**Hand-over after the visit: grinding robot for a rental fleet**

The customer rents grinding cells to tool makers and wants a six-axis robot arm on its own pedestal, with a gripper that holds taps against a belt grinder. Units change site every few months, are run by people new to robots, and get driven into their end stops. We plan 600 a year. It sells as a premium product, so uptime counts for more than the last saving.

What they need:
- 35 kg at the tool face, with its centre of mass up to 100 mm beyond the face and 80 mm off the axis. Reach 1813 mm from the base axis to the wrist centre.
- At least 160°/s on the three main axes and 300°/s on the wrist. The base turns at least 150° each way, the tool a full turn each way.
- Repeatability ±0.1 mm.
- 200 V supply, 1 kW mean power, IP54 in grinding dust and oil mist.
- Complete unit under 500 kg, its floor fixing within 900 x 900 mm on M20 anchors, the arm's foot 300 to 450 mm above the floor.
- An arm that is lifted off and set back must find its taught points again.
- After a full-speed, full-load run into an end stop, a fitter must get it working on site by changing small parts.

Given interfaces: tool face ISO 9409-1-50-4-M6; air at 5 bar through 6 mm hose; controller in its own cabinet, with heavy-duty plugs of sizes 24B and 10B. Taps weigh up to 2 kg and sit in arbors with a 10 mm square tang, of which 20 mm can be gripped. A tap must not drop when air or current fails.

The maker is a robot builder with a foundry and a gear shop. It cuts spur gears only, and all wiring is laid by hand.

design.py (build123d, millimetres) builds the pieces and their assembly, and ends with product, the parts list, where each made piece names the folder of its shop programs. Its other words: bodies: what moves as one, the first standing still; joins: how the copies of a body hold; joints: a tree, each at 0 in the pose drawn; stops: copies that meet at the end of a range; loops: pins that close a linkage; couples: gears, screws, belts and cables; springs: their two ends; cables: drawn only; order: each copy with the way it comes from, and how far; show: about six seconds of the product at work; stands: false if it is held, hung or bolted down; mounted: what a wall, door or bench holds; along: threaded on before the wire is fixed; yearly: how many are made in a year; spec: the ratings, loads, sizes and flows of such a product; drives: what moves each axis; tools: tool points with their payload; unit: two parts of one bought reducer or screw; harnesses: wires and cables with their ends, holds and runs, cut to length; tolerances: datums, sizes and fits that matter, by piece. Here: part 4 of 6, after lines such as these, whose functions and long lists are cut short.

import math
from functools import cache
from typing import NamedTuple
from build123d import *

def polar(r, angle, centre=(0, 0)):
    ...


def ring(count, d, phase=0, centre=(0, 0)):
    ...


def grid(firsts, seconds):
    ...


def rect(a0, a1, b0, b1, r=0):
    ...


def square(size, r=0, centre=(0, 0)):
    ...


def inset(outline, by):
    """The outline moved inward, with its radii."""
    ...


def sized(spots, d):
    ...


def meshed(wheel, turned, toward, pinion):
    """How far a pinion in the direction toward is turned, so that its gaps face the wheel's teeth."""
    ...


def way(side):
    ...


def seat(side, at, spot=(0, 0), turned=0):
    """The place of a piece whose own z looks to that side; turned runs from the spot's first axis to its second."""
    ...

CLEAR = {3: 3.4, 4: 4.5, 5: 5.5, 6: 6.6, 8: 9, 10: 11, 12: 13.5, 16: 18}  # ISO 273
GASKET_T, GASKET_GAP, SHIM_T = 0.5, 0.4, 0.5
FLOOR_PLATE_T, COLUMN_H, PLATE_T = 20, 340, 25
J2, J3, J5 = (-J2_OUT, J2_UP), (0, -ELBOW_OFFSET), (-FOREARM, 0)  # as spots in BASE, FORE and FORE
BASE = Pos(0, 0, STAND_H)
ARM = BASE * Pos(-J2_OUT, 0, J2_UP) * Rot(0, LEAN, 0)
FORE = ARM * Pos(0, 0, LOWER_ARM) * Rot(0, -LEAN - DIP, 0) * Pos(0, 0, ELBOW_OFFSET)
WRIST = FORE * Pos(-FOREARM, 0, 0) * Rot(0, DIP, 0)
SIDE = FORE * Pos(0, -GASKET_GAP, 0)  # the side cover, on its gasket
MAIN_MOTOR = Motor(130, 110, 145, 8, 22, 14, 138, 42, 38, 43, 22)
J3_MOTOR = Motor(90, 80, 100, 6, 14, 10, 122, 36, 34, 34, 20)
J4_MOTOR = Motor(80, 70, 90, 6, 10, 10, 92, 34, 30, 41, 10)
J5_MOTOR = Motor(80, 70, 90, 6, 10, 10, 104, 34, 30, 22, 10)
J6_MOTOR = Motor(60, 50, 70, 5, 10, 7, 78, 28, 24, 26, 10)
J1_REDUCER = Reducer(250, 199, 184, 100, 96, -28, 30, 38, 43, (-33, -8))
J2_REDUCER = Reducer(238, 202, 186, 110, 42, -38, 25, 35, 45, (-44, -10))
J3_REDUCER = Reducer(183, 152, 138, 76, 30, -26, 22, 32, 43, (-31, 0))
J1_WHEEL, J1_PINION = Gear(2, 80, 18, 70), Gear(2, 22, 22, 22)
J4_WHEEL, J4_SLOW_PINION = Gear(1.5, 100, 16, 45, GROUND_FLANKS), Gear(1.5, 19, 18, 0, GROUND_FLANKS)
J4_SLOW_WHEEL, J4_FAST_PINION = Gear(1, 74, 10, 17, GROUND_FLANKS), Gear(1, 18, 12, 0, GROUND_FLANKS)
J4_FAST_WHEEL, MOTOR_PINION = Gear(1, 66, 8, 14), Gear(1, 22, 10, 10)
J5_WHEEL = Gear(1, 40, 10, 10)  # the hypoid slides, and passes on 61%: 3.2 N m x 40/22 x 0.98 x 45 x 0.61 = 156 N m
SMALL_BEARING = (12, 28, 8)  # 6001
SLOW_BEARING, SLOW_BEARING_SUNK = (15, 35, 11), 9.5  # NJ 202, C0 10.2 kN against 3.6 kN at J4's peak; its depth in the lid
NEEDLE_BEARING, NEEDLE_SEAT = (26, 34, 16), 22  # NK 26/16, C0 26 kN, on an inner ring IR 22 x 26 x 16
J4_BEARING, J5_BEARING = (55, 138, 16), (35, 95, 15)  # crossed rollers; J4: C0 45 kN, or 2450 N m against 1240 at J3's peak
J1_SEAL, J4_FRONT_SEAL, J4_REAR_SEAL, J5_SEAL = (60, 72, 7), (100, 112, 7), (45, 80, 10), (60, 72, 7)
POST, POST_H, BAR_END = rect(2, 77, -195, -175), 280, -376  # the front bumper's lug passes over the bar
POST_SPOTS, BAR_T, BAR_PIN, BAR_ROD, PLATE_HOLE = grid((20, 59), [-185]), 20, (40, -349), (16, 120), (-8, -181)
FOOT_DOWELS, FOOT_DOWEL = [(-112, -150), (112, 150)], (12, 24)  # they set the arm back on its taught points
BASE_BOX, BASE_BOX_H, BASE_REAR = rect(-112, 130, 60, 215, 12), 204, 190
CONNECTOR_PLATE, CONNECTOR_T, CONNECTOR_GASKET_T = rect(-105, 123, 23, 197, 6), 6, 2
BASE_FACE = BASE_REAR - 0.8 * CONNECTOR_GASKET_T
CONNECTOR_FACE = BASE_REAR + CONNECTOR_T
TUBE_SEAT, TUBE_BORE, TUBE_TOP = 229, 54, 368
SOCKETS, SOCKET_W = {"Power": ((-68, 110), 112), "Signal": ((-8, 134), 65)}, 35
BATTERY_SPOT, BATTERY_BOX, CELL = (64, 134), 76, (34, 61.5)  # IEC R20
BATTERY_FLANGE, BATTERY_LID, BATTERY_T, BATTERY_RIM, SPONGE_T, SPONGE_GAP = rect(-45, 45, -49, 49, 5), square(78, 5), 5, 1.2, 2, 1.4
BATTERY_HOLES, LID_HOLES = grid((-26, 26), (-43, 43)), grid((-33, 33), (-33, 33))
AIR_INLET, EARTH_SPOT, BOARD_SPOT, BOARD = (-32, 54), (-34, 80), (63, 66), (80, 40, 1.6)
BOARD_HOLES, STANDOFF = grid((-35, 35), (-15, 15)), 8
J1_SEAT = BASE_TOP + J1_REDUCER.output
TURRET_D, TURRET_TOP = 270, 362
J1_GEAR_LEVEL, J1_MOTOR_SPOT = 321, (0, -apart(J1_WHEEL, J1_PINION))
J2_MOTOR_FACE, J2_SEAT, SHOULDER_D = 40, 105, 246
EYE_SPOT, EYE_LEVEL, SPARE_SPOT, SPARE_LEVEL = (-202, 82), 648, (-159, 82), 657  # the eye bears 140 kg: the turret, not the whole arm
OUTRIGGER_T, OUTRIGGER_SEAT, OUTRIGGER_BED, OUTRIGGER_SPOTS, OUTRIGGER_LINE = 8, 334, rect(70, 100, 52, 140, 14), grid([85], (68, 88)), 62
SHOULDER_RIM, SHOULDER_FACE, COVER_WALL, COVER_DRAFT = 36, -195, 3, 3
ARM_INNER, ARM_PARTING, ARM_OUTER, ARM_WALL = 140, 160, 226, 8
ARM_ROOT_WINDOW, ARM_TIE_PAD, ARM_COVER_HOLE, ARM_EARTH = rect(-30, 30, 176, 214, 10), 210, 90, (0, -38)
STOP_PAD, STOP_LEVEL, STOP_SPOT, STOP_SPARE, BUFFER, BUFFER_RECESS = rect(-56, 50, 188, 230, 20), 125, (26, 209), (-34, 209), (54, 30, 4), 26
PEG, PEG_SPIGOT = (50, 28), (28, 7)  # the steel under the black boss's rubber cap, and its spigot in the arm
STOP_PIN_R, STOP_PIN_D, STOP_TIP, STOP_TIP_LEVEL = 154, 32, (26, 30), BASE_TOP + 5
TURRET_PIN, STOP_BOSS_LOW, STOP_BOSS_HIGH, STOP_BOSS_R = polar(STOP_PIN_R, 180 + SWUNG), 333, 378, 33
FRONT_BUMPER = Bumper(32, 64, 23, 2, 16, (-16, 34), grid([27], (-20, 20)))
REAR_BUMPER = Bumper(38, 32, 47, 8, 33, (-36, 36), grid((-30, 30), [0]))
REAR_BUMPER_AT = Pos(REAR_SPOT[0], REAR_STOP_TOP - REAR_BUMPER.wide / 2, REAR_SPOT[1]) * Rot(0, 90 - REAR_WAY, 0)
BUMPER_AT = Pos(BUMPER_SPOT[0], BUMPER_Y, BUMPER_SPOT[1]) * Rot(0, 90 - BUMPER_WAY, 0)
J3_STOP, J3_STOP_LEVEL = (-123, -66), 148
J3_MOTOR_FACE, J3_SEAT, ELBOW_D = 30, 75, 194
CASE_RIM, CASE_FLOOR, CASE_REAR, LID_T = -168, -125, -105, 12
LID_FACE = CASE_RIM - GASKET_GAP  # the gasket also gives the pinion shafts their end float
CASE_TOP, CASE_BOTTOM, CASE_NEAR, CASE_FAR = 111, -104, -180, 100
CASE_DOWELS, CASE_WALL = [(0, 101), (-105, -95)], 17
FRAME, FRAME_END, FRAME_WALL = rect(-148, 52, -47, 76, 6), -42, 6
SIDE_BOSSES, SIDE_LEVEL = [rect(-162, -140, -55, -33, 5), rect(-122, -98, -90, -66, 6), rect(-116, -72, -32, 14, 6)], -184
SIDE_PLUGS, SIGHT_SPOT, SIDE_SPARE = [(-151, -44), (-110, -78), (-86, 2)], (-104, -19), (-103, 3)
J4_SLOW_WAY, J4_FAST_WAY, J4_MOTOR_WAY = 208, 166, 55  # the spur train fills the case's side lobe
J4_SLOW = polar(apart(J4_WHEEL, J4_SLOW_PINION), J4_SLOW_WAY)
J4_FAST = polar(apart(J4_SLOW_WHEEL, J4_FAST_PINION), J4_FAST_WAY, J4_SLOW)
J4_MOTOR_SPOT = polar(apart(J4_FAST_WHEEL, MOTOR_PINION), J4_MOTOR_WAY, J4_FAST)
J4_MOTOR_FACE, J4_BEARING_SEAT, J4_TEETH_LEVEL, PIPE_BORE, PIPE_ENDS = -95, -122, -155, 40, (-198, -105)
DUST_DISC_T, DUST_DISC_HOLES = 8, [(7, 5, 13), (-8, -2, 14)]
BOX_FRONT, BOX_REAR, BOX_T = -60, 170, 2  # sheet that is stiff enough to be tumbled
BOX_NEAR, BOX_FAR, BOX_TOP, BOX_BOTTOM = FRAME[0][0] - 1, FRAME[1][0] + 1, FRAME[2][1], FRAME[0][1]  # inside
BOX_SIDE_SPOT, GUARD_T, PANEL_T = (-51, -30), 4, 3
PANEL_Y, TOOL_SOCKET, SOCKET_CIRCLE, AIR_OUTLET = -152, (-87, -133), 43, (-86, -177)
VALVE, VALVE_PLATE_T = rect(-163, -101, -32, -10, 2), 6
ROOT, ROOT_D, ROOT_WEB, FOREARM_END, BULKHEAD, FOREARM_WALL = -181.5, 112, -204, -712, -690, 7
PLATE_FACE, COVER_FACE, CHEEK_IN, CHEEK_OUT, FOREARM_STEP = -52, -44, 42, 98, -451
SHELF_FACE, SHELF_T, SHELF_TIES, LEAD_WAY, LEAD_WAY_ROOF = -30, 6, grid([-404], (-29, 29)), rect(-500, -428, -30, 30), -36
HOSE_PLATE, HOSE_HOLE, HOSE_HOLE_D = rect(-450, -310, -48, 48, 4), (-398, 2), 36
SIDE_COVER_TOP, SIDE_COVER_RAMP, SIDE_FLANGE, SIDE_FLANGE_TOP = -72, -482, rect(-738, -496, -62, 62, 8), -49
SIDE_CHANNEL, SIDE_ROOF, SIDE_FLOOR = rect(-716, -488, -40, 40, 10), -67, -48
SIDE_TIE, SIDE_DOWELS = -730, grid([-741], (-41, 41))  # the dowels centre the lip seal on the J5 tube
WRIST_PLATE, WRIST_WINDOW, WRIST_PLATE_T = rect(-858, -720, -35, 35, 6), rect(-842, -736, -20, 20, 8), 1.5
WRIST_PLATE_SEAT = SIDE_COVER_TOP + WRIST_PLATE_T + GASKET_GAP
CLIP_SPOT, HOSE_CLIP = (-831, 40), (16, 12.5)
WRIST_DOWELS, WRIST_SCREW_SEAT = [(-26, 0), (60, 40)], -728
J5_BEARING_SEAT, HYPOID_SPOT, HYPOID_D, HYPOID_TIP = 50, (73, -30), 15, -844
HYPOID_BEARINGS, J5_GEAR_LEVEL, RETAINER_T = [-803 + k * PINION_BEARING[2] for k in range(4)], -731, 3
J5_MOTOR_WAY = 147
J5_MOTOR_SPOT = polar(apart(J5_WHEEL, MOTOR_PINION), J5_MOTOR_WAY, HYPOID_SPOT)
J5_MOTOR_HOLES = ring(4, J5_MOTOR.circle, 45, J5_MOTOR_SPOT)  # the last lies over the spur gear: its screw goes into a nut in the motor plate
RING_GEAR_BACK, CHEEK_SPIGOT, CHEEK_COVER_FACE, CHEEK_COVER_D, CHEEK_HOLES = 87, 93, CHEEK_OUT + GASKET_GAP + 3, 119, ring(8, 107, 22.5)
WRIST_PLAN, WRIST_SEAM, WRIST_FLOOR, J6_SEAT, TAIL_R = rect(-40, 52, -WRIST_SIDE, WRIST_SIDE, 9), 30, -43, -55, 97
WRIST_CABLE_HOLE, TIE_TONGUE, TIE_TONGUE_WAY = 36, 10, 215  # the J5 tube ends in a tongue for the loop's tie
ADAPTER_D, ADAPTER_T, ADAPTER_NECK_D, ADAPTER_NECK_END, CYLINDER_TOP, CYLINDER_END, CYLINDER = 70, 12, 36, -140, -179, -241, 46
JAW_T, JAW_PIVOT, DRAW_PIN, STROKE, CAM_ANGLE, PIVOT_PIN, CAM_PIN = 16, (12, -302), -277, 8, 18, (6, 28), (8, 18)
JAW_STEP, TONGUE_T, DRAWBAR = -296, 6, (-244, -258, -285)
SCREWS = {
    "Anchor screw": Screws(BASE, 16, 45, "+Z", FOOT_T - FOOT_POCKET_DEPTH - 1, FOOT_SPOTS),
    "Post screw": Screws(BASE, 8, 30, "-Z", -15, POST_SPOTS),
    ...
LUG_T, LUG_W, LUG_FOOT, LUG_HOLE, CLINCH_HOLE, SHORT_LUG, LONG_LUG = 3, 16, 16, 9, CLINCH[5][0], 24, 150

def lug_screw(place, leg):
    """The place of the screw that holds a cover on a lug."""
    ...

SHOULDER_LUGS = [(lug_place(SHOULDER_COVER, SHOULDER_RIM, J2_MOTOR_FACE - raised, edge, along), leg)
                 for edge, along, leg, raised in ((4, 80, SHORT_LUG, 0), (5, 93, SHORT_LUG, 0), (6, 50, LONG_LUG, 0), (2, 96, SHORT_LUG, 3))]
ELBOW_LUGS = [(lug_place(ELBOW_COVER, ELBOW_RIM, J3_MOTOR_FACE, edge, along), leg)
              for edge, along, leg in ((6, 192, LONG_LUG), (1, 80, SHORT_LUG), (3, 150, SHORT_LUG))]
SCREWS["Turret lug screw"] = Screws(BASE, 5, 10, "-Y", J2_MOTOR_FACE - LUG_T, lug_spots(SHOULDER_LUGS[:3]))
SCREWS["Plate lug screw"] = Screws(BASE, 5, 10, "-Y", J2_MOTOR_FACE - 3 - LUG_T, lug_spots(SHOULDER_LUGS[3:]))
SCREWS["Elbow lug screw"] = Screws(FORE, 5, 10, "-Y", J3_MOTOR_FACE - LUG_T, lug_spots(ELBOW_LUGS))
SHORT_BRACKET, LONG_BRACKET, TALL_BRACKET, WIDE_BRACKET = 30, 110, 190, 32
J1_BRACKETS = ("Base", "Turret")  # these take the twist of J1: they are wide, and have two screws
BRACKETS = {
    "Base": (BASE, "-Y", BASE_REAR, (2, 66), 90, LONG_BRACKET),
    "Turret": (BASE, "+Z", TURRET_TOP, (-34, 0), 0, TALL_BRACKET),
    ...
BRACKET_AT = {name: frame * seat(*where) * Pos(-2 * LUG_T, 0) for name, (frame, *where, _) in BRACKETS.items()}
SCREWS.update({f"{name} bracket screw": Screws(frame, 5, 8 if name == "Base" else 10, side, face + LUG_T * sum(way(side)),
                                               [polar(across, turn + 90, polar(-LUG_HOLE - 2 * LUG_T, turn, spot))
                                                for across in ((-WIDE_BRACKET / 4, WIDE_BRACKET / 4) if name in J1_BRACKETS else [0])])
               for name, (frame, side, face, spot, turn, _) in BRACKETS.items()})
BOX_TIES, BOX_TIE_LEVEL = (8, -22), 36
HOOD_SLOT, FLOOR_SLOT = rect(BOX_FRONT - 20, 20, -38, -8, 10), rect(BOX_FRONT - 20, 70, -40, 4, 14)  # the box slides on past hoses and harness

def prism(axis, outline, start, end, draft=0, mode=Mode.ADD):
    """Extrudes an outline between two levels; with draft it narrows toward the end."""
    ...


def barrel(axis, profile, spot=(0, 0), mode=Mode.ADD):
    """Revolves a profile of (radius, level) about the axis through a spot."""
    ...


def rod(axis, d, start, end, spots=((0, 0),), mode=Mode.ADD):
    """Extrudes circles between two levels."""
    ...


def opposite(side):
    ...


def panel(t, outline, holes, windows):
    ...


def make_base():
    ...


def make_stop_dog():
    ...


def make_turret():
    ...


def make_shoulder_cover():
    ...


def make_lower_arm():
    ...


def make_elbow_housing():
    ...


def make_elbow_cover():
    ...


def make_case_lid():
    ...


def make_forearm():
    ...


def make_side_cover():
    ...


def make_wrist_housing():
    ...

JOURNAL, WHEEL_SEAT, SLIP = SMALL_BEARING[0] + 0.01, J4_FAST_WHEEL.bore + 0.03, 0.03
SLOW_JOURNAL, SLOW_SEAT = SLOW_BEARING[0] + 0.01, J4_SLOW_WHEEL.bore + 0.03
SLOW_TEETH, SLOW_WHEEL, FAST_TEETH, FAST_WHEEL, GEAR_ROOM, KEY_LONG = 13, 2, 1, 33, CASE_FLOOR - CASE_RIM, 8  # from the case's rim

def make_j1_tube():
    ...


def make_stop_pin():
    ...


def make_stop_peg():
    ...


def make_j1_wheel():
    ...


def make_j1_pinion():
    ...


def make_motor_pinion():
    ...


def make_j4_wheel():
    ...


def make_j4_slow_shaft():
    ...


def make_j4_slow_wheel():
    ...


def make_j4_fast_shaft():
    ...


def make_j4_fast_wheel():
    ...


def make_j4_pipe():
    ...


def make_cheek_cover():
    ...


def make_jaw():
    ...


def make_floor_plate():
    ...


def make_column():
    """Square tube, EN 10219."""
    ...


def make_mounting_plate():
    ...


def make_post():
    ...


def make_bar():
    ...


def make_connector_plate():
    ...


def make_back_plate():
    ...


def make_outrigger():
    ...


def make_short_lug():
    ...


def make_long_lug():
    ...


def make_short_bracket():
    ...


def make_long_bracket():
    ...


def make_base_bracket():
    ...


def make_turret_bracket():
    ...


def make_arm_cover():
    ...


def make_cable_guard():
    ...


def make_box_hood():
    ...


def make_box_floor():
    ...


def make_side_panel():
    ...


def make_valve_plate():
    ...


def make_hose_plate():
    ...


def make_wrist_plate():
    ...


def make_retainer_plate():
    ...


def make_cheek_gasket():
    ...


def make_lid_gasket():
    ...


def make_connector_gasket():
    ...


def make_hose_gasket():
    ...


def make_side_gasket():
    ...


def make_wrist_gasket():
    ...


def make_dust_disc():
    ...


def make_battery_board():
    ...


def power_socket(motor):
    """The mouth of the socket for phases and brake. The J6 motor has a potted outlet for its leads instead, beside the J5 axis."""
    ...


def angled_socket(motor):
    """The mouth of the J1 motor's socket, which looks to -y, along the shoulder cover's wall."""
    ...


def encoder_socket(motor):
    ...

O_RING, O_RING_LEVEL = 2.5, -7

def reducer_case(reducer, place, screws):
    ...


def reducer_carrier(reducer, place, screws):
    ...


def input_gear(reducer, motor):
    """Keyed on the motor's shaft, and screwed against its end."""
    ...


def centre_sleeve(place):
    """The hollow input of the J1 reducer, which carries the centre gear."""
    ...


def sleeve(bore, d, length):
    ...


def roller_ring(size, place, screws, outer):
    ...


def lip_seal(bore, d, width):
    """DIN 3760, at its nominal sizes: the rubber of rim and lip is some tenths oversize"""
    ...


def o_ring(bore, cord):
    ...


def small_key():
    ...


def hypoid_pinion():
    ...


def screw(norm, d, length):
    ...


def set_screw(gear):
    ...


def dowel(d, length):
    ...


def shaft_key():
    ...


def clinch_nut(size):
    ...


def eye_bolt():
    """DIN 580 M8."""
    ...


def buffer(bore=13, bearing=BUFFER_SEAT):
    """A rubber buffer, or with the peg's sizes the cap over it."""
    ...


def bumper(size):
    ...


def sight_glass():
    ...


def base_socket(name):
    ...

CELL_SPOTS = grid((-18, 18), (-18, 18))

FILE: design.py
def rimmed(outline, holes):
    """A moulded flange with the recess for its gasket."""
    prism("Z", outline, 0, BATTERY_T)
    prism("Z", inset(outline, BATTERY_RIM), 0, SPONGE_GAP, mode=Mode.SUBTRACT)
    rod("Z", CLEAR[4], 0, BATTERY_T, holes, Mode.SUBTRACT)


def sponge_gasket(outline, holes, window):
    return panel(SPONGE_T, inset(outline, BATTERY_RIM + 0.2), sized(holes, 4), [window])


def battery_box():
    with BuildPart() as part:
        rimmed(BATTERY_FLANGE, BATTERY_HOLES)
        prism("Z", square(BATTERY_BOX, 4), -62, SPONGE_GAP)
        rod("Z", CELL[0] + 0.6, BATTERY_T - CELL[1], BATTERY_T, CELL_SPOTS, Mode.SUBTRACT)
        rod("Z", 4, BATTERY_T - 10, BATTERY_T, LID_HOLES, Mode.SUBTRACT)
    return part.part


def battery_lid():
    with BuildPart() as part:
        rimmed(BATTERY_LID, LID_HOLES)
        rod("Z", 12, 0, SPONGE_GAP, CELL_SPOTS)
    return part.part


PLUG_MOUTH, ELBOW_MOUTH = (24, 0, 34), (18, 0, 20)


def tool_socket():
    with BuildPart() as part:
        prism("Z", square(38, 3), -PANEL_T - 3, -PANEL_T)
        rod("Z", 22, -12, 14)
        rod("Z", CLEAR[3], -PANEL_T - 3, 0, ring(4, SOCKET_CIRCLE, 45), Mode.SUBTRACT)
    return part.part


def tool_plug():
    """An angled round plug; its cable leaves toward +x."""
    with BuildPart() as part:
        barrel("Z", [(11, 7), (15, 7), (15, 22), (13, 24), (13, 45, 8), (0, 45), (0, 14), (11, 14)])
        rod("X", 17, 0, PLUG_MOUTH[0], [PLUG_MOUTH[1:]])
    return part.part


def air_fitting(angled):
    """A bulkhead fitting for 6 mm hose; the angled one's hose leaves toward +x."""
    with BuildPart() as part:
        rod("Z", 12, -14, 0)
        prism("Z", ring(6, 20), 0, 6)
        barrel("Z", [(0, 6), (8, 6), (8, 30, 4), (0, 30)])
        if angled:
            rod("X", 14, 0, ELBOW_MOUTH[0], [ELBOW_MOUTH[1:]])
            rod("X", 4, 0, ELBOW_MOUTH[0], [ELBOW_MOUTH[1:]], Mode.SUBTRACT)
        rod("Z", 5, -14, 24 if angled else 30, mode=Mode.SUBTRACT)
    return part.part


@cache
def lock_nut():
    with BuildPart() as part:
        prism("Z", ring(6, 19.6), 0, 5)
        rod("Z", 12, 0, 5, mode=Mode.SUBTRACT)
    return part.part


UNION_PORTS, UNION_DEPTH = grid((-3.2, 3.2), [0]), 10


def hose_union():
    r = HOSE_HOLE_D / 2
    with BuildPart() as part:
        barrel("Z", [(0, -UNION_DEPTH), (9, -UNION_DEPTH), (9, -2), (r - 1, -2), (r + 0.6, 0), (r, 0), (r, 2), (r + 1, 2), (r + 1, 3), (0, 3)])
        rod("Z", 4, -UNION_DEPTH, 3, UNION_PORTS, Mode.SUBTRACT)
    return part.part


def grommet():
    r = ARM_COVER_HOLE / 2
    with BuildPart() as part:
        barrel("Z", [(r - 4, -2.5, 2), (r - 0.5, -2.5), (r + 0.8, 0), (r, 0), (r, 2), (r + 3, 2), (r + 3, 4.5, 2), (r - 4, 4.5, 3)])
    return part.part


def slot_grommet(slot, hole):
    """It snaps into a slot of the box from -z, and is slit so that it goes round what is laid there."""
    outline = [(FRAME_END + 1, y, 3) if x < FRAME_END else (x, y, r) for x, y, r in slot]
    with BuildPart() as part:
        prism("Z", inset(outline, -3), -2, 0)
        prism("Z", outline, 0, BOX_T)
        prism("Z", inset(outline, -0.7), BOX_T, BOX_T + 2.5, 25)
        rod("Z", hole[2], -2, BOX_T + 3, [hole[:2]], Mode.SUBTRACT)
    return part.part


def hose_clip():
    """A P-clip; its loop lies toward +x, and the hoses run along y."""
    reach, bore = HOSE_CLIP
    with BuildPart() as part:
        prism("Z", rect(-6, reach, -6, 6, 3), 0, 2)
        rod("Y", bore + 4, -6, 6, [(reach, bore / 2 + 2.2)])
        rod("Y", bore, -6, 6, [(reach, bore / 2 + 2.2)], Mode.SUBTRACT)
        rod("Z", CLEAR[5], 0, 2, mode=Mode.SUBTRACT)
    return part.part


VALVE_SEAT, VALVE_PORTS = CASE_TOP + VALVE_PLATE_T, grid((-132, -118), [12])


def valve_body():
    with BuildPart() as part:
        prism("Z", VALVE, 0, 20)
        rod("Y", 10, VALVE[2][1], VALVE[2][1] + 8, VALVE_PORTS)
        rod("Y", 11, VALVE[0][1], VALVE[0][1] - 9, grid((-150, -122), [10]))
        rod("X", 11, VALVE[1][0], VALVE[1][0] + 9, [(-21, 10)])
        rod("Z", CLEAR[3], 0, 20, SCREWS["Valve screw"].spots, Mode.SUBTRACT)
    return part.part


def valve_coil():
    with BuildPart() as part:
        prism("X", rect(-32, -10, 0, 28, 2), VALVE[0][0], -182)
        prism("X", rect(-31, -11, 2, 29, 4), -182, -218)
        prism("X", rect(-30, -12, 5, 27, 2), -218, -238)
    return part.part


CYLINDER_PORTS = [(0, CYLINDER_TOP - 12), (0, CYLINDER_END + 12)]
SENSOR_GROOVES = grid((-11, 11), (1 - CYLINDER / 2, CYLINDER / 2 - 1))
PISTON = (CYLINDER_TOP - 14, CYLINDER_END + 14 + STROKE)
GRIP_SPRING = (PISTON[1] - STROKE, PISTON[0] - 8)  # 2.5 wire, free 41, 8 N/mm: without air it still draws the jaws shut with 150 N


def cylinder_barrel():
    with BuildPart() as part:
        prism("Z", square(CYLINDER, 5), CYLINDER_END, CYLINDER_TOP)
        for spot in SENSOR_GROOVES:
            prism("Z", square(4, centre=spot), CYLINDER_END, CYLINDER_TOP, mode=Mode.SUBTRACT)
        rod("Y", 11, -CYLINDER / 2, -CYLINDER / 2 - 12, CYLINDER_PORTS)
        rod("Z", 32, PISTON[1] - STROKE, PISTON[0], mode=Mode.SUBTRACT)
        rod("Z", 20, CYLINDER_END + 9, CYLINDER_TOP - 9, mode=Mode.SUBTRACT)
        rod("Z", 12.05, CYLINDER_END, PISTON[0], mode=Mode.SUBTRACT)
        rod("Y", 3, 0, -CYLINDER, CYLINDER_PORTS, Mode.SUBTRACT)
        rod("Z", CLEAR[4], CYLINDER_END, CYLINDER_TOP, SCREWS["Gripper screw"].spots, Mode.SUBTRACT)
    return part.part


def cylinder_piston():
    with BuildPart() as part:
        rod("Z", 31.95, PISTON[0], GRIP_SPRING[1])
        rod("Z", 22, *PISTON)
        rod("Z", 12, PISTON[1], DRAWBAR[0])
        rod("Z", 8, DRAWBAR[0], DRAWBAR[0] - 8)
    return part.part


# ---------------------------------------------------------------- places
MOTORS = {"J1": MAIN_MOTOR, "J2": MAIN_MOTOR, "J3": J3_MOTOR, "J4": J4_MOTOR, "J5": J5_MOTOR, "J6": J6_MOTOR}
MOTOR_AT = {"J1": BASE * seat("-Z", TURRET_TOP, J1_MOTOR_SPOT, 0), "J2": BASE * seat("+Y", J2_MOTOR_FACE, J2, 270),
            "J3": FORE * seat("+Y", J3_MOTOR_FACE, J3, 270), "J4": FORE * seat("-X", J4_MOTOR_FACE, J4_MOTOR_SPOT, 0),
            "J5": FORE * seat("-X", FOREARM_END + RETAINER_T, J5_MOTOR_SPOT, 180), "J6": WRIST * seat("-Z", WRIST_FLOOR, turned=270)}
J1_AT, J2_AT = BASE * seat("-Z", J1_SEAT), BASE * seat("+Y", J2_SEAT, J2, 270)
J3_AT, J6_AT = FORE * seat("+Y", J3_SEAT, J3, 270), WRIST * seat("-Z", J6_SEAT, turned=270)
J4_BEARING_AT, J5_BEARING_AT = FORE * seat("-X", J4_BEARING_SEAT), FORE * seat("+Y", J5_BEARING_SEAT, J5)
SLOW_TURN = meshed(J4_WHEEL, 0, J4_SLOW_WAY, J4_SLOW_PINION)
FAST_TURN = meshed(J4_SLOW_WHEEL, SLOW_TURN, J4_FAST_WAY, J4_FAST_PINION)
SLOW_AT, FAST_AT = FORE * seat("+X", CASE_RIM, J4_SLOW, SLOW_TURN), FORE * seat("+X", CASE_RIM, J4_FAST, FAST_TURN)
HYPOID_AT, NEEDLES_AT = FORE * seat("+X", 0, HYPOID_SPOT), FORE * seat("-Y", RING_GEAR_BACK, J5)
ROTOR_TURN = {"J1": -meshed(J1_WHEEL, 0, 270, J1_PINION), "J4": -meshed(J4_FAST_WHEEL, FAST_TURN, J4_MOTOR_WAY, MOTOR_PINION),
              "J5": 180 - meshed(J5_WHEEL, 0, J5_MOTOR_WAY, MOTOR_PINION)}
PINION_AT = {joint: MOTOR_AT[joint] * Rot(0, 0, turn) * Pos(0, 0, MOTORS[joint].reach - MOTORS[joint].keyed) for joint, turn in ROTOR_TURN.items()}
BATTERY_AT, BOARD_AT = BASE * seat("+Y", CONNECTOR_FACE, BATTERY_SPOT), BASE * seat("-Y", BASE_REAR - STANDOFF, BOARD_SPOT)
TOOL_PLUG_AT, AIR_OUTLET_AT = FORE * seat("-Y", PANEL_Y, TOOL_SOCKET, -25), FORE * seat("-Y", PANEL_Y, AIR_OUTLET, 50)
CLIP_AT, UNION_AT = SIDE * seat("-Y", SIDE_COVER_TOP, CLIP_SPOT, 270), FORE * seat("-Y", PLATE_FACE - GASKET_GAP, HOSE_HOLE)
LUGS = [(BASE * place, leg) for place, leg in SHOULDER_LUGS] + [(FORE * place, leg) for place, leg in ELBOW_LUGS]
BALL_BEARINGS = [FAST_AT * Pos(0, 0, z) for z in (-SMALL_BEARING[2], GEAR_ROOM)]
ROLLER_BEARINGS = [SLOW_AT * Pos(0, 0, z) for z in (-SLOW_BEARING_SUNK, GEAR_ROOM)]
HOOD_AT, BOX_FLOOR_AT = FORE * seat("-Z", BOX_TOP + BOX_T), FORE * Pos(0, 0, BOX_BOTTOM - 2 * BOX_T)
CLINCH_NUTS = [*(lug_screw(*each) * seat("-Z", -COVER_WALL - LUG_T) for each in LUGS), BASE * seat("+Y", J2_MOTOR_FACE, SCREWS["Plate lug screw"].spots[0])]
EARTH_SCREWS = [SCREWS[name] for name in ("Earth screw", "Arm earth screw", "Base earth screw", "Foot earth screw", "Stand earth screw")]
EARTH_WASHERS = [s.frame * seat(opposite(s.side), s.level, spot) for s in EARTH_SCREWS for spot in s.spots]


def at(frame, x=0, y=0, z=0):
    return list((frame * Pos(x, y, z)).position)


def toward(frame, side):
    """A side, or a direction, of a frame in the product's coordinates."""
    return list((frame * Pos(way(side) if isinstance(side, str) else Vector(side).normalized())).position - frame.position)


# ---------------------------------------------------------------- wiring
# The controller stands in a cabinet of its own. Its two-channel stop chain drops the contactors of the amplifiers and the brake supply.
# Power socket:  six servo amplifiers, 200 V three-phase, 0.75 N m an amp (U, V, W, earth to each motor), lasting / peak:
#                J1 12 / 30 A, J2 16 / 40 A, J3 6.7 / 17 A on 40 A contacts; J4 3.2 / 7 A, J5 4.3 / 7.6 A, J6 1.7 / 4 A on 16 A contacts;
#                six brake outputs, 90 V DC, 0.4 A each, which release the spring brakes; earth from its frame to the base and to the lower arm.
#                The cabinet fuses each of these outputs. Each motor's plug is for 600 V, bears its peak, and has a leading earth contact;
#                all are sealed but that of J6, which lies in the shut forearm.
# Signal socket: 5 V, 0.12 A, a serial pair and the backup pair to each encoder, in a screened cable of its own, up to a sealed plug of its own;
#                24 V, 0.5 A, one output and one input to the tool socket. All screens end on the earth bar of the socket's frame.
# Battery board: 6 V, under 1 mA, from four cells to twin crimps in the signal socket; each encoder keeps its count on it while the controller is off.
# Air inlet:     5 bar, to the outlet on the elbow, the valve, and through J4 to the gripper's cylinder; without current the valve keeps the jaws shut, without air the spring.
# AWG, lasting amps, plug, amps of its contacts
PHASES = {"J1": (14, 12, "M23 6", 30), "J2": (12, 16, "M40 6", 70), "J3": (16, 6.7, "M23 6", 30), "J4": (20, 3.2, "M17 6", 14), "J5": (20, 4.3, "M17 6", 14), "J6": (22, 1.7, "Mini-Fit 2x3", 5)}
MOTOR_CORES = {"U": "red", "V": "white", "W": "black", "PE": "green-yellow", "BRAKE+": "orange", "BRAKE-": "grey"}
ENCODER_CORES = {"5V": "red", "0V": "black", "DATA+": "white", "DATA-": "blue", "BACKUP": "violet", "GND": "brown"}
TOOL_CORES = {"24V": "brown", "0V": "blue", "OUT": "black", "IN": "white"}
EARTH_WIRE = "AWG12 flex 600 V green-yellow"
HOSE, HOSE_D, COIL_D = "PU hose 6x4", 6, 58
# Power: three modules of four contacts, three of eight, and two earth screws on the frame. Signal: 42 contacts, and the bar for the screens.
MODULE = 14.7
CONTACTS = {"Power": [*((a, (2.5 - k) * MODULE + b) for k in range(3) for a, b in grid((-7, 7), (-3.6, 3.6))),
                      *((a, (2.5 - k) * MODULE + b) for k in range(3, 6) for b, a in grid((-3.2, 3.2), (-9, -3, 3, 9))), (-10, -51), (10, 51)],
            "Signal": [*((4.6 * (n - 2.5), 5.6 * (3 - k)) for k in range(7) for n in range(6)), *((4 * (k - 3), -27) for k in range(7))]}
LOOP = [(-57, 22, 265), (-57, 29, 315), (-57, 34, 0), (-56, 36, 45), (-55, 36, 90), (-54, 36, 135), (-53, 36, 180), (-52, 36, 225), (-52, 36, 270), (-52, 37, 315)]  # y, radius, angle
TONGUE_AT = WRIST * Rot(0, -TIE_TONGUE_WAY, 0)


def bracket_copy(name):
    if name in J1_BRACKETS:
        return f"{name} cable bracket-1"
    leg = BRACKETS[name][-1]
    like = [other for other in BRACKETS if BRACKETS[other][-1] == leg and other not in J1_BRACKETS]
    return f"{'Long' if leg == LONG_BRACKET else 'Short'} cable bracket-{like.index(name) + 1}"


def tie(name, off, along="+Z"):
    """A cable tie at the end of a bracket, round a bundle whose middle lies so far off the leg's outer face."""
    return {"tie": bracket_copy(name), "at": at(BRACKET_AT[name], 2 * LUG_T + off, 0, BRACKETS[name][-1] - 9), "along": toward(BRACKET_AT[name], along)}


def end(on, by, frame, point, out, **ways):
    return {"on": on, "by": by, "at": at(frame, *point), "out": toward(frame, out), **{key: toward(frame, side) for key, side in ways.items()}}


def led(frame, *points):
    return [at(frame, *point) for point in points]

def breakout(frame, point, along):
    return {"at": at(frame, *point), "along": toward(frame, along)}


def socket_end(name, amps, mm2):
    (x, z), _ = SOCKETS[name]
    return {**end(f"{name} socket-1", "ferrule", BASE, (x, CONNECTOR_FACE - 18, z), "-Y", row="+Z"), "amps": amps, "mm2": mm2, "keyed": "the two housings differ in size",
            "pins": {str(n): at(BASE, x + a, CONNECTOR_FACE - 18, z + b) for n, (a, b) in enumerate(CONTACTS[name], 1)}}


def motor_plugs(joint, power=None, encoder=None):
    """power, encoder: the way that the cable leaves, if that plug is angled."""
    motor, place, keyed, (*_, plug, amps) = MOTORS[joint], MOTOR_AT[joint], {"keyed": f"coding key and sleeve of {joint}"}, PHASES[joint]
    angled = lambda side: {"row": "+Y" if side in ("+Z", "-Z") else "+Z", **({"exit": side} if side else {})}
    mouth = (angled_socket(motor), "-Y") if joint == "J1" else (power_socket(motor), "+X")
    return {f"{joint} power": {**end(f"{joint} motor stator-1", plug, place, *mouth, **angled(power)), "amps": amps, **keyed},
            f"{joint} encoder": {**end(f"{joint} encoder-1", "M12 8", place, encoder_socket(motor), "+X", **angled(encoder)), **keyed}}


def wrist_plugs(out, mates, **more):
    """The pairs under the hose plate at which the wrist comes off."""
    return {name: {"by": plug, "body": "forearm", "at": at(FORE, x, SHELF_FACE - high), "out": toward(FORE, out), "row": toward(FORE, row),
                   "keyed": "coding key and sleeve of J6", "mates": f"{mates}.{name}", **angled, **more}
            for name, plug, x, high, row, angled in (("J6 power", PHASES["J6"][2], -372, 6, "+X", {}), ("J6 encoder", "M8 8", -336, 13, "+Y", {"exit": toward(FORE, "-X")}))}


def shelf_tie(side):
    return {"tie": "Forearm-1", **breakout(FORE, (SHELF_TIES[0][0], SHELF_FACE - 4, side * 23), "+X")}


def earth_end(name, k, out):
    """A ring terminal under an earth screw."""
    s = SCREWS[name]
    return end(f"{name}-{k}", "ring M5", s.frame, seat(s.side, s.level, s.spots[k - 1]).position, out, row=s.side)


def motor_cores(joint):
    """Net, size, colour and amps of a motor's six wires."""
    gauge, amps, *_ = PHASES[joint]
    return [(f"{joint} {net}", max(gauge, 20) if "BRAKE" in net else gauge, colour, 0.4 if "BRAKE" in net else amps * (net != "PE")) for net, colour in MOTOR_CORES.items()]


def motor_wires(k, joint):
    pins = [*range(4 * k + 1, 4 * k + 5), 2 * k + 25, 2 * k + 26]
    return [*([net, f"power.{pins[n]}", f"{joint} power.{n + 1}", f"AWG{size} PTFE flex 600 V {colour}", load] for n, (net, size, colour, load) in enumerate(motor_cores(joint))),
            *([net, f"backup.{2 * k + n}", f"signal.{6 * k + 4 + n}", f"AWG26 {ENCODER_CORES[net]}", 0.001] for n, net in enumerate(("BACKUP", "GND"), 1))]


def signal_cable(name, start, finish, cores, first=0, screen=8, mm2=0.14):
    """Twisted pairs in a screen. first, screen: the pin before its cores, and that of its screen, at the start."""
    return {"kind": f"{len(cores) // 2}x2x{mm2} screened robot cable", "from": start, "to": finish,
            "cores": [*([net if n > 4 else f"{name} {net}", str(first + n), str(n), colour, 0.001 if n > 4 else 0.12] for n, (net, colour) in enumerate(cores.items(), 1)),
                      ["SCREEN", str(screen), "8", "screen", 0]]}


def hose(colour, start, finish):
    return {"kind": f"{colour} {HOSE}", "d": HOSE_D, "from": start, "to": finish}


def hood_tie(x):
    return {"tie": "Box hood-1", **breakout(FORE, (x, BOX_FAR + BOX_T + 3, BOX_TIE_LEVEL), "+Z")}


def through_disc(hole):
    return led(FORE, *((J4_MOTOR_FACE + x, *DUST_DISC_HOLES[hole][:2]) for x in (6, -DUST_DISC_T - 6)))


def passes(body, frame, point, direction):
    return [body, at(frame, *point), toward(frame, direction)]


def coil(bodies, frame, start, finish, turns, phase=0, sag=0):
    """A stretch of recoil hose, four points to a turn, shared among the bodies that it moves with."""
    start, run, count = Vector(start), Vector(finish) - Vector(start), round(4 * turns)
    across = Plane((0, 0, 0), run.cross(way("+Y")), run)
    point = lambda k: start + run * (k / count) + across.from_local_coords(polar(COIL_D / 2, phase + 90 * k)) - Vector(0, 0, sag * math.sin(math.pi * k / count))
    return [passes(bodies[k * len(bodies) // (count + 1)], frame, point(k), point(k + 0.1) - point(k - 0.1)) for k in range(count + 1)]


def sleeved(*via):
    return {"via": list(via), "cover": "braid"}


def outside(*via):
    """Outside the castings the wires lie in a closed sheath of polyurethane."""
    return {"via": list(via), "cover": "sleeve"}


def tied(*via):
    return {"via": list(via), "cover": "ties"}


ARM_HARNESS = {
    "name": "Arm", "after": "Valve screw-1",
    "ends": {
        "power": socket_end("Power", 40, 6), "signal": socket_end("Signal", 10, 2.5),
        "backup": {"board": "Battery board-1", "ref": "J2"},
        "earth": earth_end("Earth screw", 1, "+X"), "arm earth": earth_end("Arm earth screw", 1, "+Z"),
        **{f"base earth {k}": earth_end("Base earth screw", k, "+Z") for k in (1, 2)},
        "air in": end("Air inlet-1", "fitting", BASE, (AIR_INLET[0], CONNECTOR_FACE - 14, AIR_INLET[1]), "-Y"),
        **motor_plugs("J1", encoder="-Y"), **motor_plugs("J2", "-Y", "-Y"), **motor_plugs("J3", "-Y", "-Y"), **motor_plugs("J4", "-Z", "+Y"),
        **motor_plugs("J5", "-Z", "+Z"), **wrist_plugs("+Z", "Wrist"),
        "tool": {**end("Tool socket-1", "solder", FORE, (TOOL_SOCKET[0], PANEL_Y + 12, TOOL_SOCKET[1]), "+Y", row="+X"), "pitch": 3},
        "air out": end("Air outlet-1", "fitting", AIR_OUTLET_AT, (0, 0, -14), "-Z")},
    "holds": {
        "base": tie("Base", 13), "turret": tie("Turret", 13),
        **{name: {"tie": "Cable outrigger-1", **breakout(BASE, (OUTRIGGER_LINE, y, OUTRIGGER_SEAT + OUTRIGGER_T + 10), "+Y")} for name, y in (("neck", 165), ("outrigger", 245))},
        "root": tie("Root", 10, "+Y"), "arm": tie("Arm", 10, "+Y"), "elbow": tie("Elbow", 10), "box": tie("Box", 7), "forearm": tie("Forearm", 7, "+Y"),
        "shelf": shelf_tie(1), "floor": breakout(FORE, (40, -20, -80), "+Z")},
    "runs": [
        ["power", 142, "base"], ["signal", 130, "base"], ["backup", 148, *led(BASE, (50, 140, 82), (10, 130, 112)), "signal"],
        ["air in", 124, "base"], ["earth", 155, *led(BASE, (-8, 170, 84)), "base"],
        ["base earth 1", 145, *led(BASE, (-66, 140, 84)), "base"], ["base earth 2", 110, *led(BASE, (-46, 144, 82)), "base"],
        # Through J1 the wires lie loose and greased, so that each twists by itself: 170 degrees on 0.5 m. They are tied with the axis at its zero.
        ["base", 542, *led(BASE, (1, 22, 104), (0, 0, 170), (0, 0, 360)), "turret"],
        tied("turret", 260, *led(BASE, (-4, 6, 590), (50, 18, 584), (86, 20, 520)), "J1 power"),
        tied("turret", 230, *led(BASE, (-6, -2, 596), (40, -8, 606), (70, -34, 574)), "J1 encoder"),
        tied("turret", 345, *led(BASE, (-30, -16, 586), (-54, -40, 570), (-54, -28, 490), (-58, -34, 430), (-84, -70, 420)), "J2 power"),
        tied("turret", 335, *led(BASE, (-32, -20, 590), (-64, -60, 570), (-76, -120, 490), (-95, -155, 452)), "J2 encoder"),
        outside("turret", 500, *led(BASE, (-12, 0, 590), (20, -4, 604), (50, -8, 566), (56, -10, 450), (88, 38, 388), (80, 105, 358)), "neck"), outside("neck", 80, "outrigger"),
        outside("outrigger", 470, *led(BASE, (40, 305, 374), (-44, 335, 442), (-126, 305, 510), (-150, 245, 525)), "root"),
        ["root", 100, "arm earth"], sleeved("root", 610, *led(ARM, (0, 195, 100), (10, 192, 400)), "arm"),
        outside("arm", 445, *led(ARM, (30, 165, 676), (48, 128, 690)), *led(FORE, (-25, 108, -258), (40, 120, -258), (96, 100, -232), (92, 45, -229)), "elbow"),
        tied("elbow", 145, *led(FORE, (84, -52, -228)), "J3 power"),
        tied("elbow", 225, *led(FORE, (88, -90, -226), (70, -136, -212)), "J3 encoder"),
        *(["elbow", length, *led(FORE, (66, -40, -232), (0, -30, -232), (-46, -16, -205), (-62, y, -166), (-86, -90, z)), name]
          for name, length, y, z in (("tool", 365, -20, -138), ("air out", 345, -40, -174))),
        sleeved("elbow", 205, *led(FORE, (88, -40, -205), (74, -40, -150)), "floor"),
        tied("floor", 130, *led(FORE, (38, -16, -35), (30, -18, -4)), "J4 power"),
        ["floor", 84, *led(FORE, (43, -25, -50)), "J4 encoder"],
        sleeved("floor", 215, *led(FORE, (48, -10, -40), (84, 0, -2), (62, 0, 36)), "box"),
        sleeved("box", 555, *through_disc(0), *led(FORE, (-200, 2, 2)), "forearm"),
        ["forearm", 125, *led(FORE, (-560, -40, -14)), "J5 power"],
        ["forearm", 325, *led(FORE, (-560, -20, 24), (-604, -14, 28), (-610, -12, 2)), "J5 encoder"],
        tied("forearm", 255, *led(FORE, (-540, -8, 6), (-536, 22, 22), (-500, 24, 30), (-440, -26, 24)), "shelf"), ["shelf", 44, "J6 power"], ["shelf", 66, "J6 encoder"]],
    "wires": [["PE", "power.37", "base earth 1.1", EARTH_WIRE], ["PE", "base earth 2.1", "earth.1", EARTH_WIRE], ["PE", "power.38", "arm earth.1", "AWG16 PTFE flex 600 V green-yellow"],
              *(wire for k, joint in enumerate(PHASES) for wire in motor_wires(k, joint))],
    "cables": [*(signal_cable(joint, "signal", f"{joint} encoder", ENCODER_CORES, 6 * k, 43 + k) for k, joint in enumerate(PHASES)),
               signal_cable("Tool", "signal", "tool", TOOL_CORES, 36, 49), hose("black", "air in", "air out")]}
# The J6 motor's own leads cross J5 in a loop round the axis, tied on both sides of it; no crimp moves.
# They are pushed bare through the side cover, and their plugs are fitted at the hose window.
WRIST_LEADS = {
    "name": "Wrist", "after": "Side cover screw-1",
    "ends": {"motor": {**end("J6 motor stator-1", "lead", MOTOR_AT["J6"], power_socket(J6_MOTOR), "+X", row="+Y"), "pitch": 1.2},
             **wrist_plugs("-Z", "Arm", fitted_in_place=True)},
    "holds": {"tongue": {"tie": "J5 cable tube-1", **breakout(TONGUE_AT, (15, -56, 0), "+Z"), "after": "Flange screw-1"},
              "tunnel": {"tie": "Side cover-1", **breakout(SIDE, (SIDE_TIE, SIDE_FLOOR - 3.5, 0), "+X")}, "shelf": shelf_tie(-1)},
    "runs": [["motor", 48, *led(WRIST, (-7, -46, 12), (-15, -54, 4)), "tongue"],
             ["tongue", 390, *(at(WRIST * Rot(0, -angle, 0), r, y) for y, r, angle in LOOP), *led(FORE, (-790, -53, -18)), "tunnel"],
             tied("tunnel", 345, *led(FORE, (-640, -58, -8), (-540, -52, -24), (-470, -28, -24)), "shelf"), ["shelf", 44, "J6 power"], ["shelf", 66, "J6 encoder"]],
    "wires": [[net, f"motor.{n}", f"J6 power.{n}", f"AWG{size} PTFE flex 600 V {colour}", load] for n, (net, size, colour, load) in enumerate(motor_cores("J6"), 1)],
    "cables": [{**signal_cable("J6", "motor", "J6 encoder", ENCODER_CORES, 7, 7, 0.08), "d": 3.5}]}
BATTERY_LEAD = {
    "name": "Battery lead", "after": "Board screw-1",
    "ends": {"box": {**end("Battery box-1", "lead", BATTERY_AT, (0, 0, -62), "-Z", row="+X"), "pitch": 4}, "board": {"board": "Battery board-1", "ref": "J1"}},
    "runs": [{"via": ["box", 120, *led(BASE, (72, 112, 110), (84, 135, 76)), "board"], "cover": "twisted"}],
    "wires": [["BAT+", "box.1", "board.1", "AWG24 red", 0.01], ["GND", "box.2", "board.2", "AWG24 black", 0.01]]}
STAND_BOND = {
    "name": "Pedestal earth", "after": "Earth washer-6",
    "ends": {"foot": earth_end("Foot earth screw", 1, "-Y"), "stand": earth_end("Stand earth screw", 1, "-Y")},
    "runs": [["foot", 105, *led(BASE, (166, 72, 32), (184, 56, 20)), "stand"]],
    "wires": [["PE", "foot.1", "stand.1", EARTH_WIRE]]}
# The valve's lead and supply hose pass under the motor box to the far side, and over the top.
VALVE_LEAD = {
    "name": "Valve lead",
    "ends": {"plug": {**end("Tool socket-1", "M17 12", TOOL_PLUG_AT, PLUG_MOUTH, "+X"), "drawn": "Tool plug-1"},
             "coil": end("Valve coil-1", "screw", FORE, (-200, VALVE[2][1] - 1, VALVE_SEAT + 16), "+Y", row="+X")},
    "holds": {"hood": hood_tie(BOX_TIES[0])},
    "runs": [["plug", 490, *led(FORE, (-40, -198, -146), (-36, -196, -110), (-36, -168, -66), (-52, -120, -58), (-74, -20, -54), (-68, 50, -51), (-24, 66, -24)), "hood"],
             ["hood", 365, *led(FORE, (14, 54, 100), (4, 46, 150), (-24, 40, 166), (-70, 36, 156), (-140, 34, 144), (-190, 20, 134)), "coil"]],
    "cables": [{"kind": "2x0.34 green cable", "d": 5, "from": "plug", "to": "coil", "cores": [["Tool OUT", "3", "1", "black", 0.13], ["Tool 0V", "2", "2", "blue", 0.13]]}]}
AIR_SUPPLY = {
    "name": "Valve supply",
    "ends": {"outlet": end("Air outlet-1", "fitting", AIR_OUTLET_AT, ELBOW_MOUTH, "+X"), "valve": end("Valve-1", "fitting", FORE, (VALVE[1][0] + 9, -21, VALVE_SEAT + 10), "+X")},
    "holds": {"hood": hood_tie(BOX_TIES[1])},
    "runs": [["outlet", 465, *led(FORE, (-62, -178, -135), (-50, -182, -100), (-49, -156, -66), (-76, -100, -58), (-86, -20, -54), (-84, 50, -51), (-46, 66, -24)), "hood"],
             ["hood", 190, *led(FORE, (-14, 48, 88), (-24, 6, 108), (-58, -18, 122)), "valve"]],
    "cables": [hose("white", "outlet", "valve")]}
GRIPPER_AIR = {
    "name": "Gripper air", "after": "Forearm bracket screw-1",
    "ends": {**{f"valve {k}": {**end("Valve-1", "fitting", FORE, (x, VALVE[2][1] + 8, VALVE_SEAT + z), "+Y"), "after": "Valve screw-1"} for k, (x, z) in enumerate(VALVE_PORTS, 1)},
             **{f"union {k}": end("Hose union-1", "fitting", UNION_AT, (*spot, -UNION_DEPTH), "-Z") for k, spot in enumerate(UNION_PORTS, 1)}},
    "holds": {"pair": breakout(FORE, (-56, 24, 138), (1, 0, -1)), "box": tie("Box", -9.5), "forearm": tie("Forearm", -9.5, "+Y"),
              "fork": {**breakout(FORE, (-446, 24, -18), "+X"), "body": "forearm"}},
    "runs": [*([f"valve {k}", 125 - 10 * k, *led(FORE, (x + 10, 24, 148), (x + 36, 30, 156)), "pair"] for k, (x, _) in enumerate(VALVE_PORTS, 1)),
             ["pair", 335, *led(FORE, (-14, 23, 104), (0, 23, 77), (30, 36, 52), (86, 36, 52), (96, 0, 50), (56, -6, 48)), "box"],
             ["box", 595, *led(FORE, (-34, -18, 38)), *through_disc(1), *led(FORE, (-200, -6, -8)), "forearm"],
             ["forearm", 152, *led(FORE, (-530, -8, -24), (-528, 18, -32), (-500, 30, -32)), "fork"], ["fork", 88, "union 1"], ["fork", 95, "union 2"]],
    "cables": [hose("red", f"valve {k}", f"union {k}") for k in (1, 2)]}
HARNESSES = [ARM_HARNESS, WRIST_LEADS, BATTERY_LEAD, STAND_BOND, VALVE_LEAD, AIR_SUPPLY, GRIPPER_AIR]
RECOIL_HOSES = [{"d": HOSE_D, "finish": "#f43c1a plastic", "through": [
    passes("forearm", UNION_AT, (*union, 3), "+Z"), *coil(["forearm"], FORE, (-397 + union[0], -108, 31), (-812 + union[0], -108, -5), 8.5, sag=30),
    passes("forearm", CLIP_AT, (HOSE_CLIP[0] + union[0], 0, HOSE_CLIP[1] / 2 + 2.2), "-Y"), passes("wrist", WRIST, (-22 + union[0], -86, 2), "-Z"),
    *coil(["wrist", "flange"], WRIST, (middle, -112, top), (middle + shift, -88, port + rise), turns, 270), passes("flange", WRIST, (0, -CYLINDER / 2 - 12, port), "+Y")]}
    for union, (_, port), middle, top, shift, rise, turns in zip(UNION_PORTS, CYLINDER_PORTS, (10, 24), (-24, -34), (2, -4), (10, 32), (5.75, 5.75))]

if __name__ == "__main__":
    lugs, motor_pinion, jaw = {SHORT_LUG: make_short_lug(), LONG_LUG: make_long_lug()}, make_motor_pinion(), make_jaw()
    short_bracket, long_bracket = make_short_bracket(), make_long_bracket()
    assembly = Compound(children=[
        Pos(0, 0, 0) * make_floor_plate(),  # Floor plate-1
        Pos(0, 0, FLOOR_PLATE_T) * make_column(),  # Pedestal column-1
        BASE * make_mounting_plate(),  # Mounting plate-1
        *[BASE * seat("+Z", -14, spot) * dowel(*FOOT_DOWEL) for spot in FOOT_DOWELS],  # Foot dowel
        BASE * make_post(),  # Post-1
        BASE * make_bar(),  # Bar-1
        BASE * seat("-Z", POST_H + BAR_T, BAR_PIN) * dowel(*BAR_ROD),  # Bar pin-1
        BASE * make_base(),  # Base-1
        BASE * seat("-Y", CONNECTOR_FACE) * make_connector_plate(),  # Connector plate-1
        BASE * seat("-Y", BASE_FACE + CONNECTOR_GASKET_T) * make_connector_gasket(),  # Connector gasket-1
        BASE * seat("+Y", CONNECTOR_FACE, SOCKETS["Power"][0]) * base_socket("Power"),  # Power socket-1
        BASE * seat("+Y", CONNECTOR_FACE, SOCKETS["Signal"][0]) * base_socket("Signal"),  # Signal socket-1
        BASE * make_stop_dog(),  # J1 stop dog-1
        BASE * Pos(*TURRET_PIN) * make_stop_pin(),  # J1 stop pin-1
        BASE * seat("+Z", STOP_TIP_LEVEL, TURRET_PIN) * sleeve(STOP_TIP[0] - 0.5, STOP_PIN_D, STOP_TIP[1]),  # J1 stop buffer-1
        BASE * BUMPER_AT * bumper(FRONT_BUMPER),  # J2 stop bumper-1
        BASE * REAR_BUMPER_AT * bumper(REAR_BUMPER),  # J2 rear stop bumper-1
        BASE * seat("-Z", TUBE_TOP - 1) * sleeve(30, TUBE_BORE, 15),  # J1 dust ring-1
        BATTERY_AT * battery_box(),  # Battery box-1
        BATTERY_AT * sponge_gasket(BATTERY_FLANGE, BATTERY_HOLES, square(BATTERY_BOX + 0.6, 4)),  # Battery box gasket-1
        BATTERY_AT * Pos(0, 0, BATTERY_T) * battery_lid(),  # Battery lid-1
        BATTERY_AT * Pos(0, 0, BATTERY_T) * sponge_gasket(BATTERY_LID, LID_HOLES, square(62, 13)),  # Battery lid gasket-1
        *[BATTERY_AT * Pos(*spot, BATTERY_T - CELL[1]) * dowel(*CELL) for spot in CELL_SPOTS],  # Cell
        BOARD_AT * make_battery_board(),  # Battery board-1
        *[BOARD_AT * Pos(*spot, -STANDOFF) * sleeve(3.2, 6, STANDOFF) for spot in BOARD_HOLES],  # Board spacer
        *[place * sleeve(5.3, 10, 1) for place in EARTH_WASHERS],  # Earth washer
        BASE * seat("+Y", CONNECTOR_FACE, AIR_INLET) * air_fitting(False),  # Air inlet-1
        BASE * seat("-Y", BASE_REAR, AIR_INLET) * lock_nut(),  # Lock nut-1
        BASE * make_j1_tube(),  # J1 cable tube-1
        J1_AT * reducer_case(J1_REDUCER, J1_AT, "J1 case screw"),  # J1 reducer case-1
        J1_AT * reducer_carrier(J1_REDUCER, J1_AT, "J1 carrier screw"),  # J1 reducer carrier-1
        J1_AT * centre_sleeve(J1_AT),  # J1 reducer input-1
        J1_AT * Pos(0, 0, O_RING_LEVEL) * o_ring(J1_REDUCER.spigot_d - 4, O_RING),  # J1 O-ring-1
        BASE * Pos(0, 0, J1_GEAR_LEVEL) * make_j1_wheel(),  # J1 centre gear-1
        PINION_AT["J1"] * make_j1_pinion(),  # J1 pinion-1
        PINION_AT["J1"] * set_screw(J1_PINION),  # Set screw-1
        BASE * seat("-Z", TURRET_TOP) * lip_seal(*J1_SEAL),  # J1 lip seal-1
        BASE * make_turret(),  # Turret-1
        BASE * seat("+Z", EYE_LEVEL, EYE_SPOT) * eye_bolt(),  # Lifting eye-1
        BASE * seat("-Y", J2_MOTOR_FACE) * make_back_plate(),  # Back plate-1
        BASE * Pos(0, 0, OUTRIGGER_SEAT) * make_outrigger(),  # Cable outrigger-1
        BASE * make_shoulder_cover(),  # Shoulder cover-1
        *[place * lugs[leg] for place, leg in LUGS if leg == SHORT_LUG],  # Short lug
        *[place * lugs[leg] for place, leg in LUGS if leg == LONG_LUG],  # Long lug
        *[BRACKET_AT[name] * short_bracket for name, (*_, leg) in BRACKETS.items() if leg == SHORT_BRACKET],  # Short cable bracket
        *[BRACKET_AT[name] * long_bracket for name, (*_, leg) in BRACKETS.items() if leg == LONG_BRACKET and name not in J1_BRACKETS],  # Long cable bracket
        BRACKET_AT["Base"] * make_base_bracket(),  # Base cable bracket-1
        BRACKET_AT["Turret"] * make_turret_bracket(),  # Turret cable bracket-1
        *[place * clinch_nut(5) for place in CLINCH_NUTS],  # Clinch nut
        *[lug_screw(*each) * screw("ISO7380", 5, 10) for each in LUGS],  # Cover screw
        J2_AT * reducer_case(J2_REDUCER, J2_AT, "J2 case screw"),  # J2 reducer case-1
        J2_AT * reducer_carrier(J2_REDUCER, J2_AT, "J2 carrier screw"),  # J2 reducer carrier-1
        J2_AT * input_gear(J2_REDUCER, MAIN_MOTOR),  # J2 reducer input-1
        J2_AT * Pos(0, 0, O_RING_LEVEL) * o_ring(J2_REDUCER.spigot_d - 4, O_RING),  # J2 O-ring-1
        ARM * make_lower_arm(),  # Lower arm-1
        ARM * seat("-Y", ARM_OUTER + 4) * make_arm_cover(),  # Arm cover-1
        ARM * seat("+Y", ARM_OUTER + 2) * grommet(),  # Grommet-1
        ARM * seat("-Y", STOP_LEVEL, STOP_SPOT) * make_stop_peg(),  # J2 stop peg-1
        ARM * seat("-Y", STOP_LEVEL, STOP_SPOT) * buffer(PEG[0] - 0.5, PEG[1]),  # J2 stop buffer-1
        J3_AT * reducer_case(J3_REDUCER, J3_AT, "J3 case screw"),  # J3 reducer case-1
        J3_AT * reducer_carrier(J3_REDUCER, J3_AT, "J3 carrier screw"),  # J3 reducer carrier-1
        J3_AT * input_gear(J3_REDUCER, J3_MOTOR),  # J3 reducer input-1
        J3_AT * Pos(0, 0, O_RING_LEVEL) * o_ring(J3_REDUCER.spigot_d - 4, O_RING),  # J3 O-ring-1
        FORE * make_elbow_housing(),  # Elbow housing-1
        FORE * seat("+Y", J3_STOP_LEVEL, J3_STOP) * buffer(),  # Stop buffer-1
        FORE * make_elbow_cover(),  # Elbow cover-1
        FORE * make_case_lid(),  # Gear case lid-1
        FORE * seat("+X", CASE_RIM - GASKET_T) * make_lid_gasket(),  # Lid gasket-1
        *[FORE * seat("+X", CASE_RIM - 6, spot) * dowel(6, 16) for spot in CASE_DOWELS],  # Dowel
        *[FORE * seat("+X", FOREARM_END - 6, spot) * dowel(6, 16) for spot in WRIST_DOWELS],  # Dowel
        *[FORE * seat("+Y", COVER_FACE - 6, spot) * dowel(6, 16) for spot in SIDE_DOWELS],  # Dowel
        HOOD_AT * make_box_hood(),  # Box hood-1
        BOX_FLOOR_AT * make_box_floor(),  # Box floor-1
        HOOD_AT * slot_grommet(HOOD_SLOT, (0, -23, 14)),  # Hood grommet-1
        BOX_FLOOR_AT * slot_grommet(FLOOR_SLOT, (41, -18, 28)),  # Floor grommet-1
        FORE * seat("+Y", PANEL_Y) * make_side_panel(),  # Side panel-1
        FORE * seat("-Y", PANEL_Y, TOOL_SOCKET) * tool_socket(),  # Tool socket-1
        TOOL_PLUG_AT * tool_plug(),  # Tool plug-1
        AIR_OUTLET_AT * air_fitting(True),  # Air outlet-1
        FORE * seat("+Y", PANEL_Y + PANEL_T, AIR_OUTLET) * lock_nut(),  # Lock nut-2
        FORE * seat("-Y", CASE_FAR + GUARD_T) * make_cable_guard(),  # Cable guard-1
        FORE * Pos(0, 0, CASE_TOP) * make_valve_plate(),  # Valve plate-1
        FORE * Pos(0, 0, VALVE_SEAT) * valve_body(),  # Valve-1
        FORE * Pos(0, 0, VALVE_SEAT) * valve_coil(),  # Valve coil-1
        J4_BEARING_AT * roller_ring(J4_BEARING, J4_BEARING_AT, "J4 bearing screw", True),  # J4 bearing outer ring-1
        J4_BEARING_AT * roller_ring(J4_BEARING, J4_BEARING_AT, "Forearm screw", False),  # J4 bearing inner ring-1
        FORE * seat("+X", J4_TEETH_LEVEL) * make_j4_wheel(),  # J4 output gear-1
        FORE * seat("+X", 0) * make_j4_pipe(),  # J4 cable pipe-1
        SLOW_AT * make_j4_slow_shaft(),  # J4 slow pinion shaft-1
        SLOW_AT * Pos(0, 0, SLOW_WHEEL) * make_j4_slow_wheel(),  # J4 slow gear-1
        SLOW_AT * Pos(SLOW_SEAT / 2, 0, SLOW_WHEEL) * shaft_key(),  # Key-1

        FAST_AT * make_j4_fast_shaft(),  # J4 fast pinion shaft-1
        FAST_AT * Pos(0, 0, FAST_WHEEL) * make_j4_fast_wheel(),  # J4 fast gear-1
        FAST_AT * Pos(WHEEL_SEAT / 2, 0, FAST_WHEEL) * shaft_key(),  # Key-2
        *[PINION_AT[joint] * motor_pinion for joint in ("J4", "J5")],  # Motor pinion
        *[PINION_AT[joint] * set_screw(MOTOR_PINION) for joint in ("J4", "J5")],  # Small set screw
        *[place * sleeve(SMALL_BEARING[0], 17.1, SMALL_BEARING[2]) for place in BALL_BEARINGS],  # Ball bearing inner ring
        *[place * sleeve(17.3, *SMALL_BEARING[1:]) for place in BALL_BEARINGS],  # Ball bearing outer ring
        *[place * sleeve(SLOW_BEARING[0], 21.8, SLOW_BEARING[2]) for place in ROLLER_BEARINGS],  # Roller bearing inner ring
        *[place * sleeve(21.9, *SLOW_BEARING[1:]) for place in ROLLER_BEARINGS],  # Roller bearing outer ring
        FORE * seat("+X", LID_FACE - J4_FRONT_SEAL[2]) * lip_seal(*J4_FRONT_SEAL),  # J4 front lip seal-1
        FORE * seat("-X", J4_MOTOR_FACE - DUST_DISC_T - 1) * lip_seal(*J4_REAR_SEAL),  # J4 rear lip seal-1
        FORE * seat("+X", J4_MOTOR_FACE - DUST_DISC_T) * make_dust_disc(),  # J4 dust disc-1
        FORE * seat("-Y", SIDE_LEVEL, SIGHT_SPOT) * sight_glass(),  # Oil sight glass-1
        FORE * make_forearm(),  # Forearm-1
        FORE * seat("-Y", PLATE_FACE) * make_hose_gasket(),  # Hose plate gasket-1
        FORE * seat("-Y", PLATE_FACE - GASKET_GAP) * make_hose_plate(),  # Hose plate-1
        FORE * seat("-Y", COVER_FACE) * make_side_gasket(),  # Side cover gasket-1
        SIDE * make_side_cover(),  # Side cover-1
        SIDE * seat("-Y", WRIST_PLATE_SEAT) * make_wrist_gasket(),  # Wrist plate gasket-1
        SIDE * seat("-Y", SIDE_COVER_TOP + WRIST_PLATE_T) * make_wrist_plate(),  # Wrist plate-1
        UNION_AT * hose_union(),  # Hose union-1
        CLIP_AT * hose_clip(),  # Hose clip-1
        FORE * make_wrist_housing(),  # Wrist housing-1
        FORE * seat("+Y", 0, J5) * make_cheek_cover(),  # Cheek cover-1
        NEEDLES_AT * sleeve(NEEDLE_BEARING[0] + SLIP, *NEEDLE_BEARING[1:]),  # Needle bearing-1
        NEEDLES_AT * sleeve(NEEDLE_SEAT, *NEEDLE_BEARING[::2]),  # Needle bearing inner ring-1
        FORE * seat("+Y", CHEEK_OUT, J5) * make_cheek_gasket(),  # Cheek gasket-1
        FORE * seat("+X", FOREARM_END) * make_retainer_plate(),  # J5 motor plate-1
        FORE * seat("-X", FOREARM_END, J5_MOTOR_HOLES[3]) * clinch_nut(6),  # Motor plate nut-1
        HYPOID_AT * hypoid_pinion(),  # Hypoid pinion-1
        HYPOID_AT * small_key(),  # Small key-1
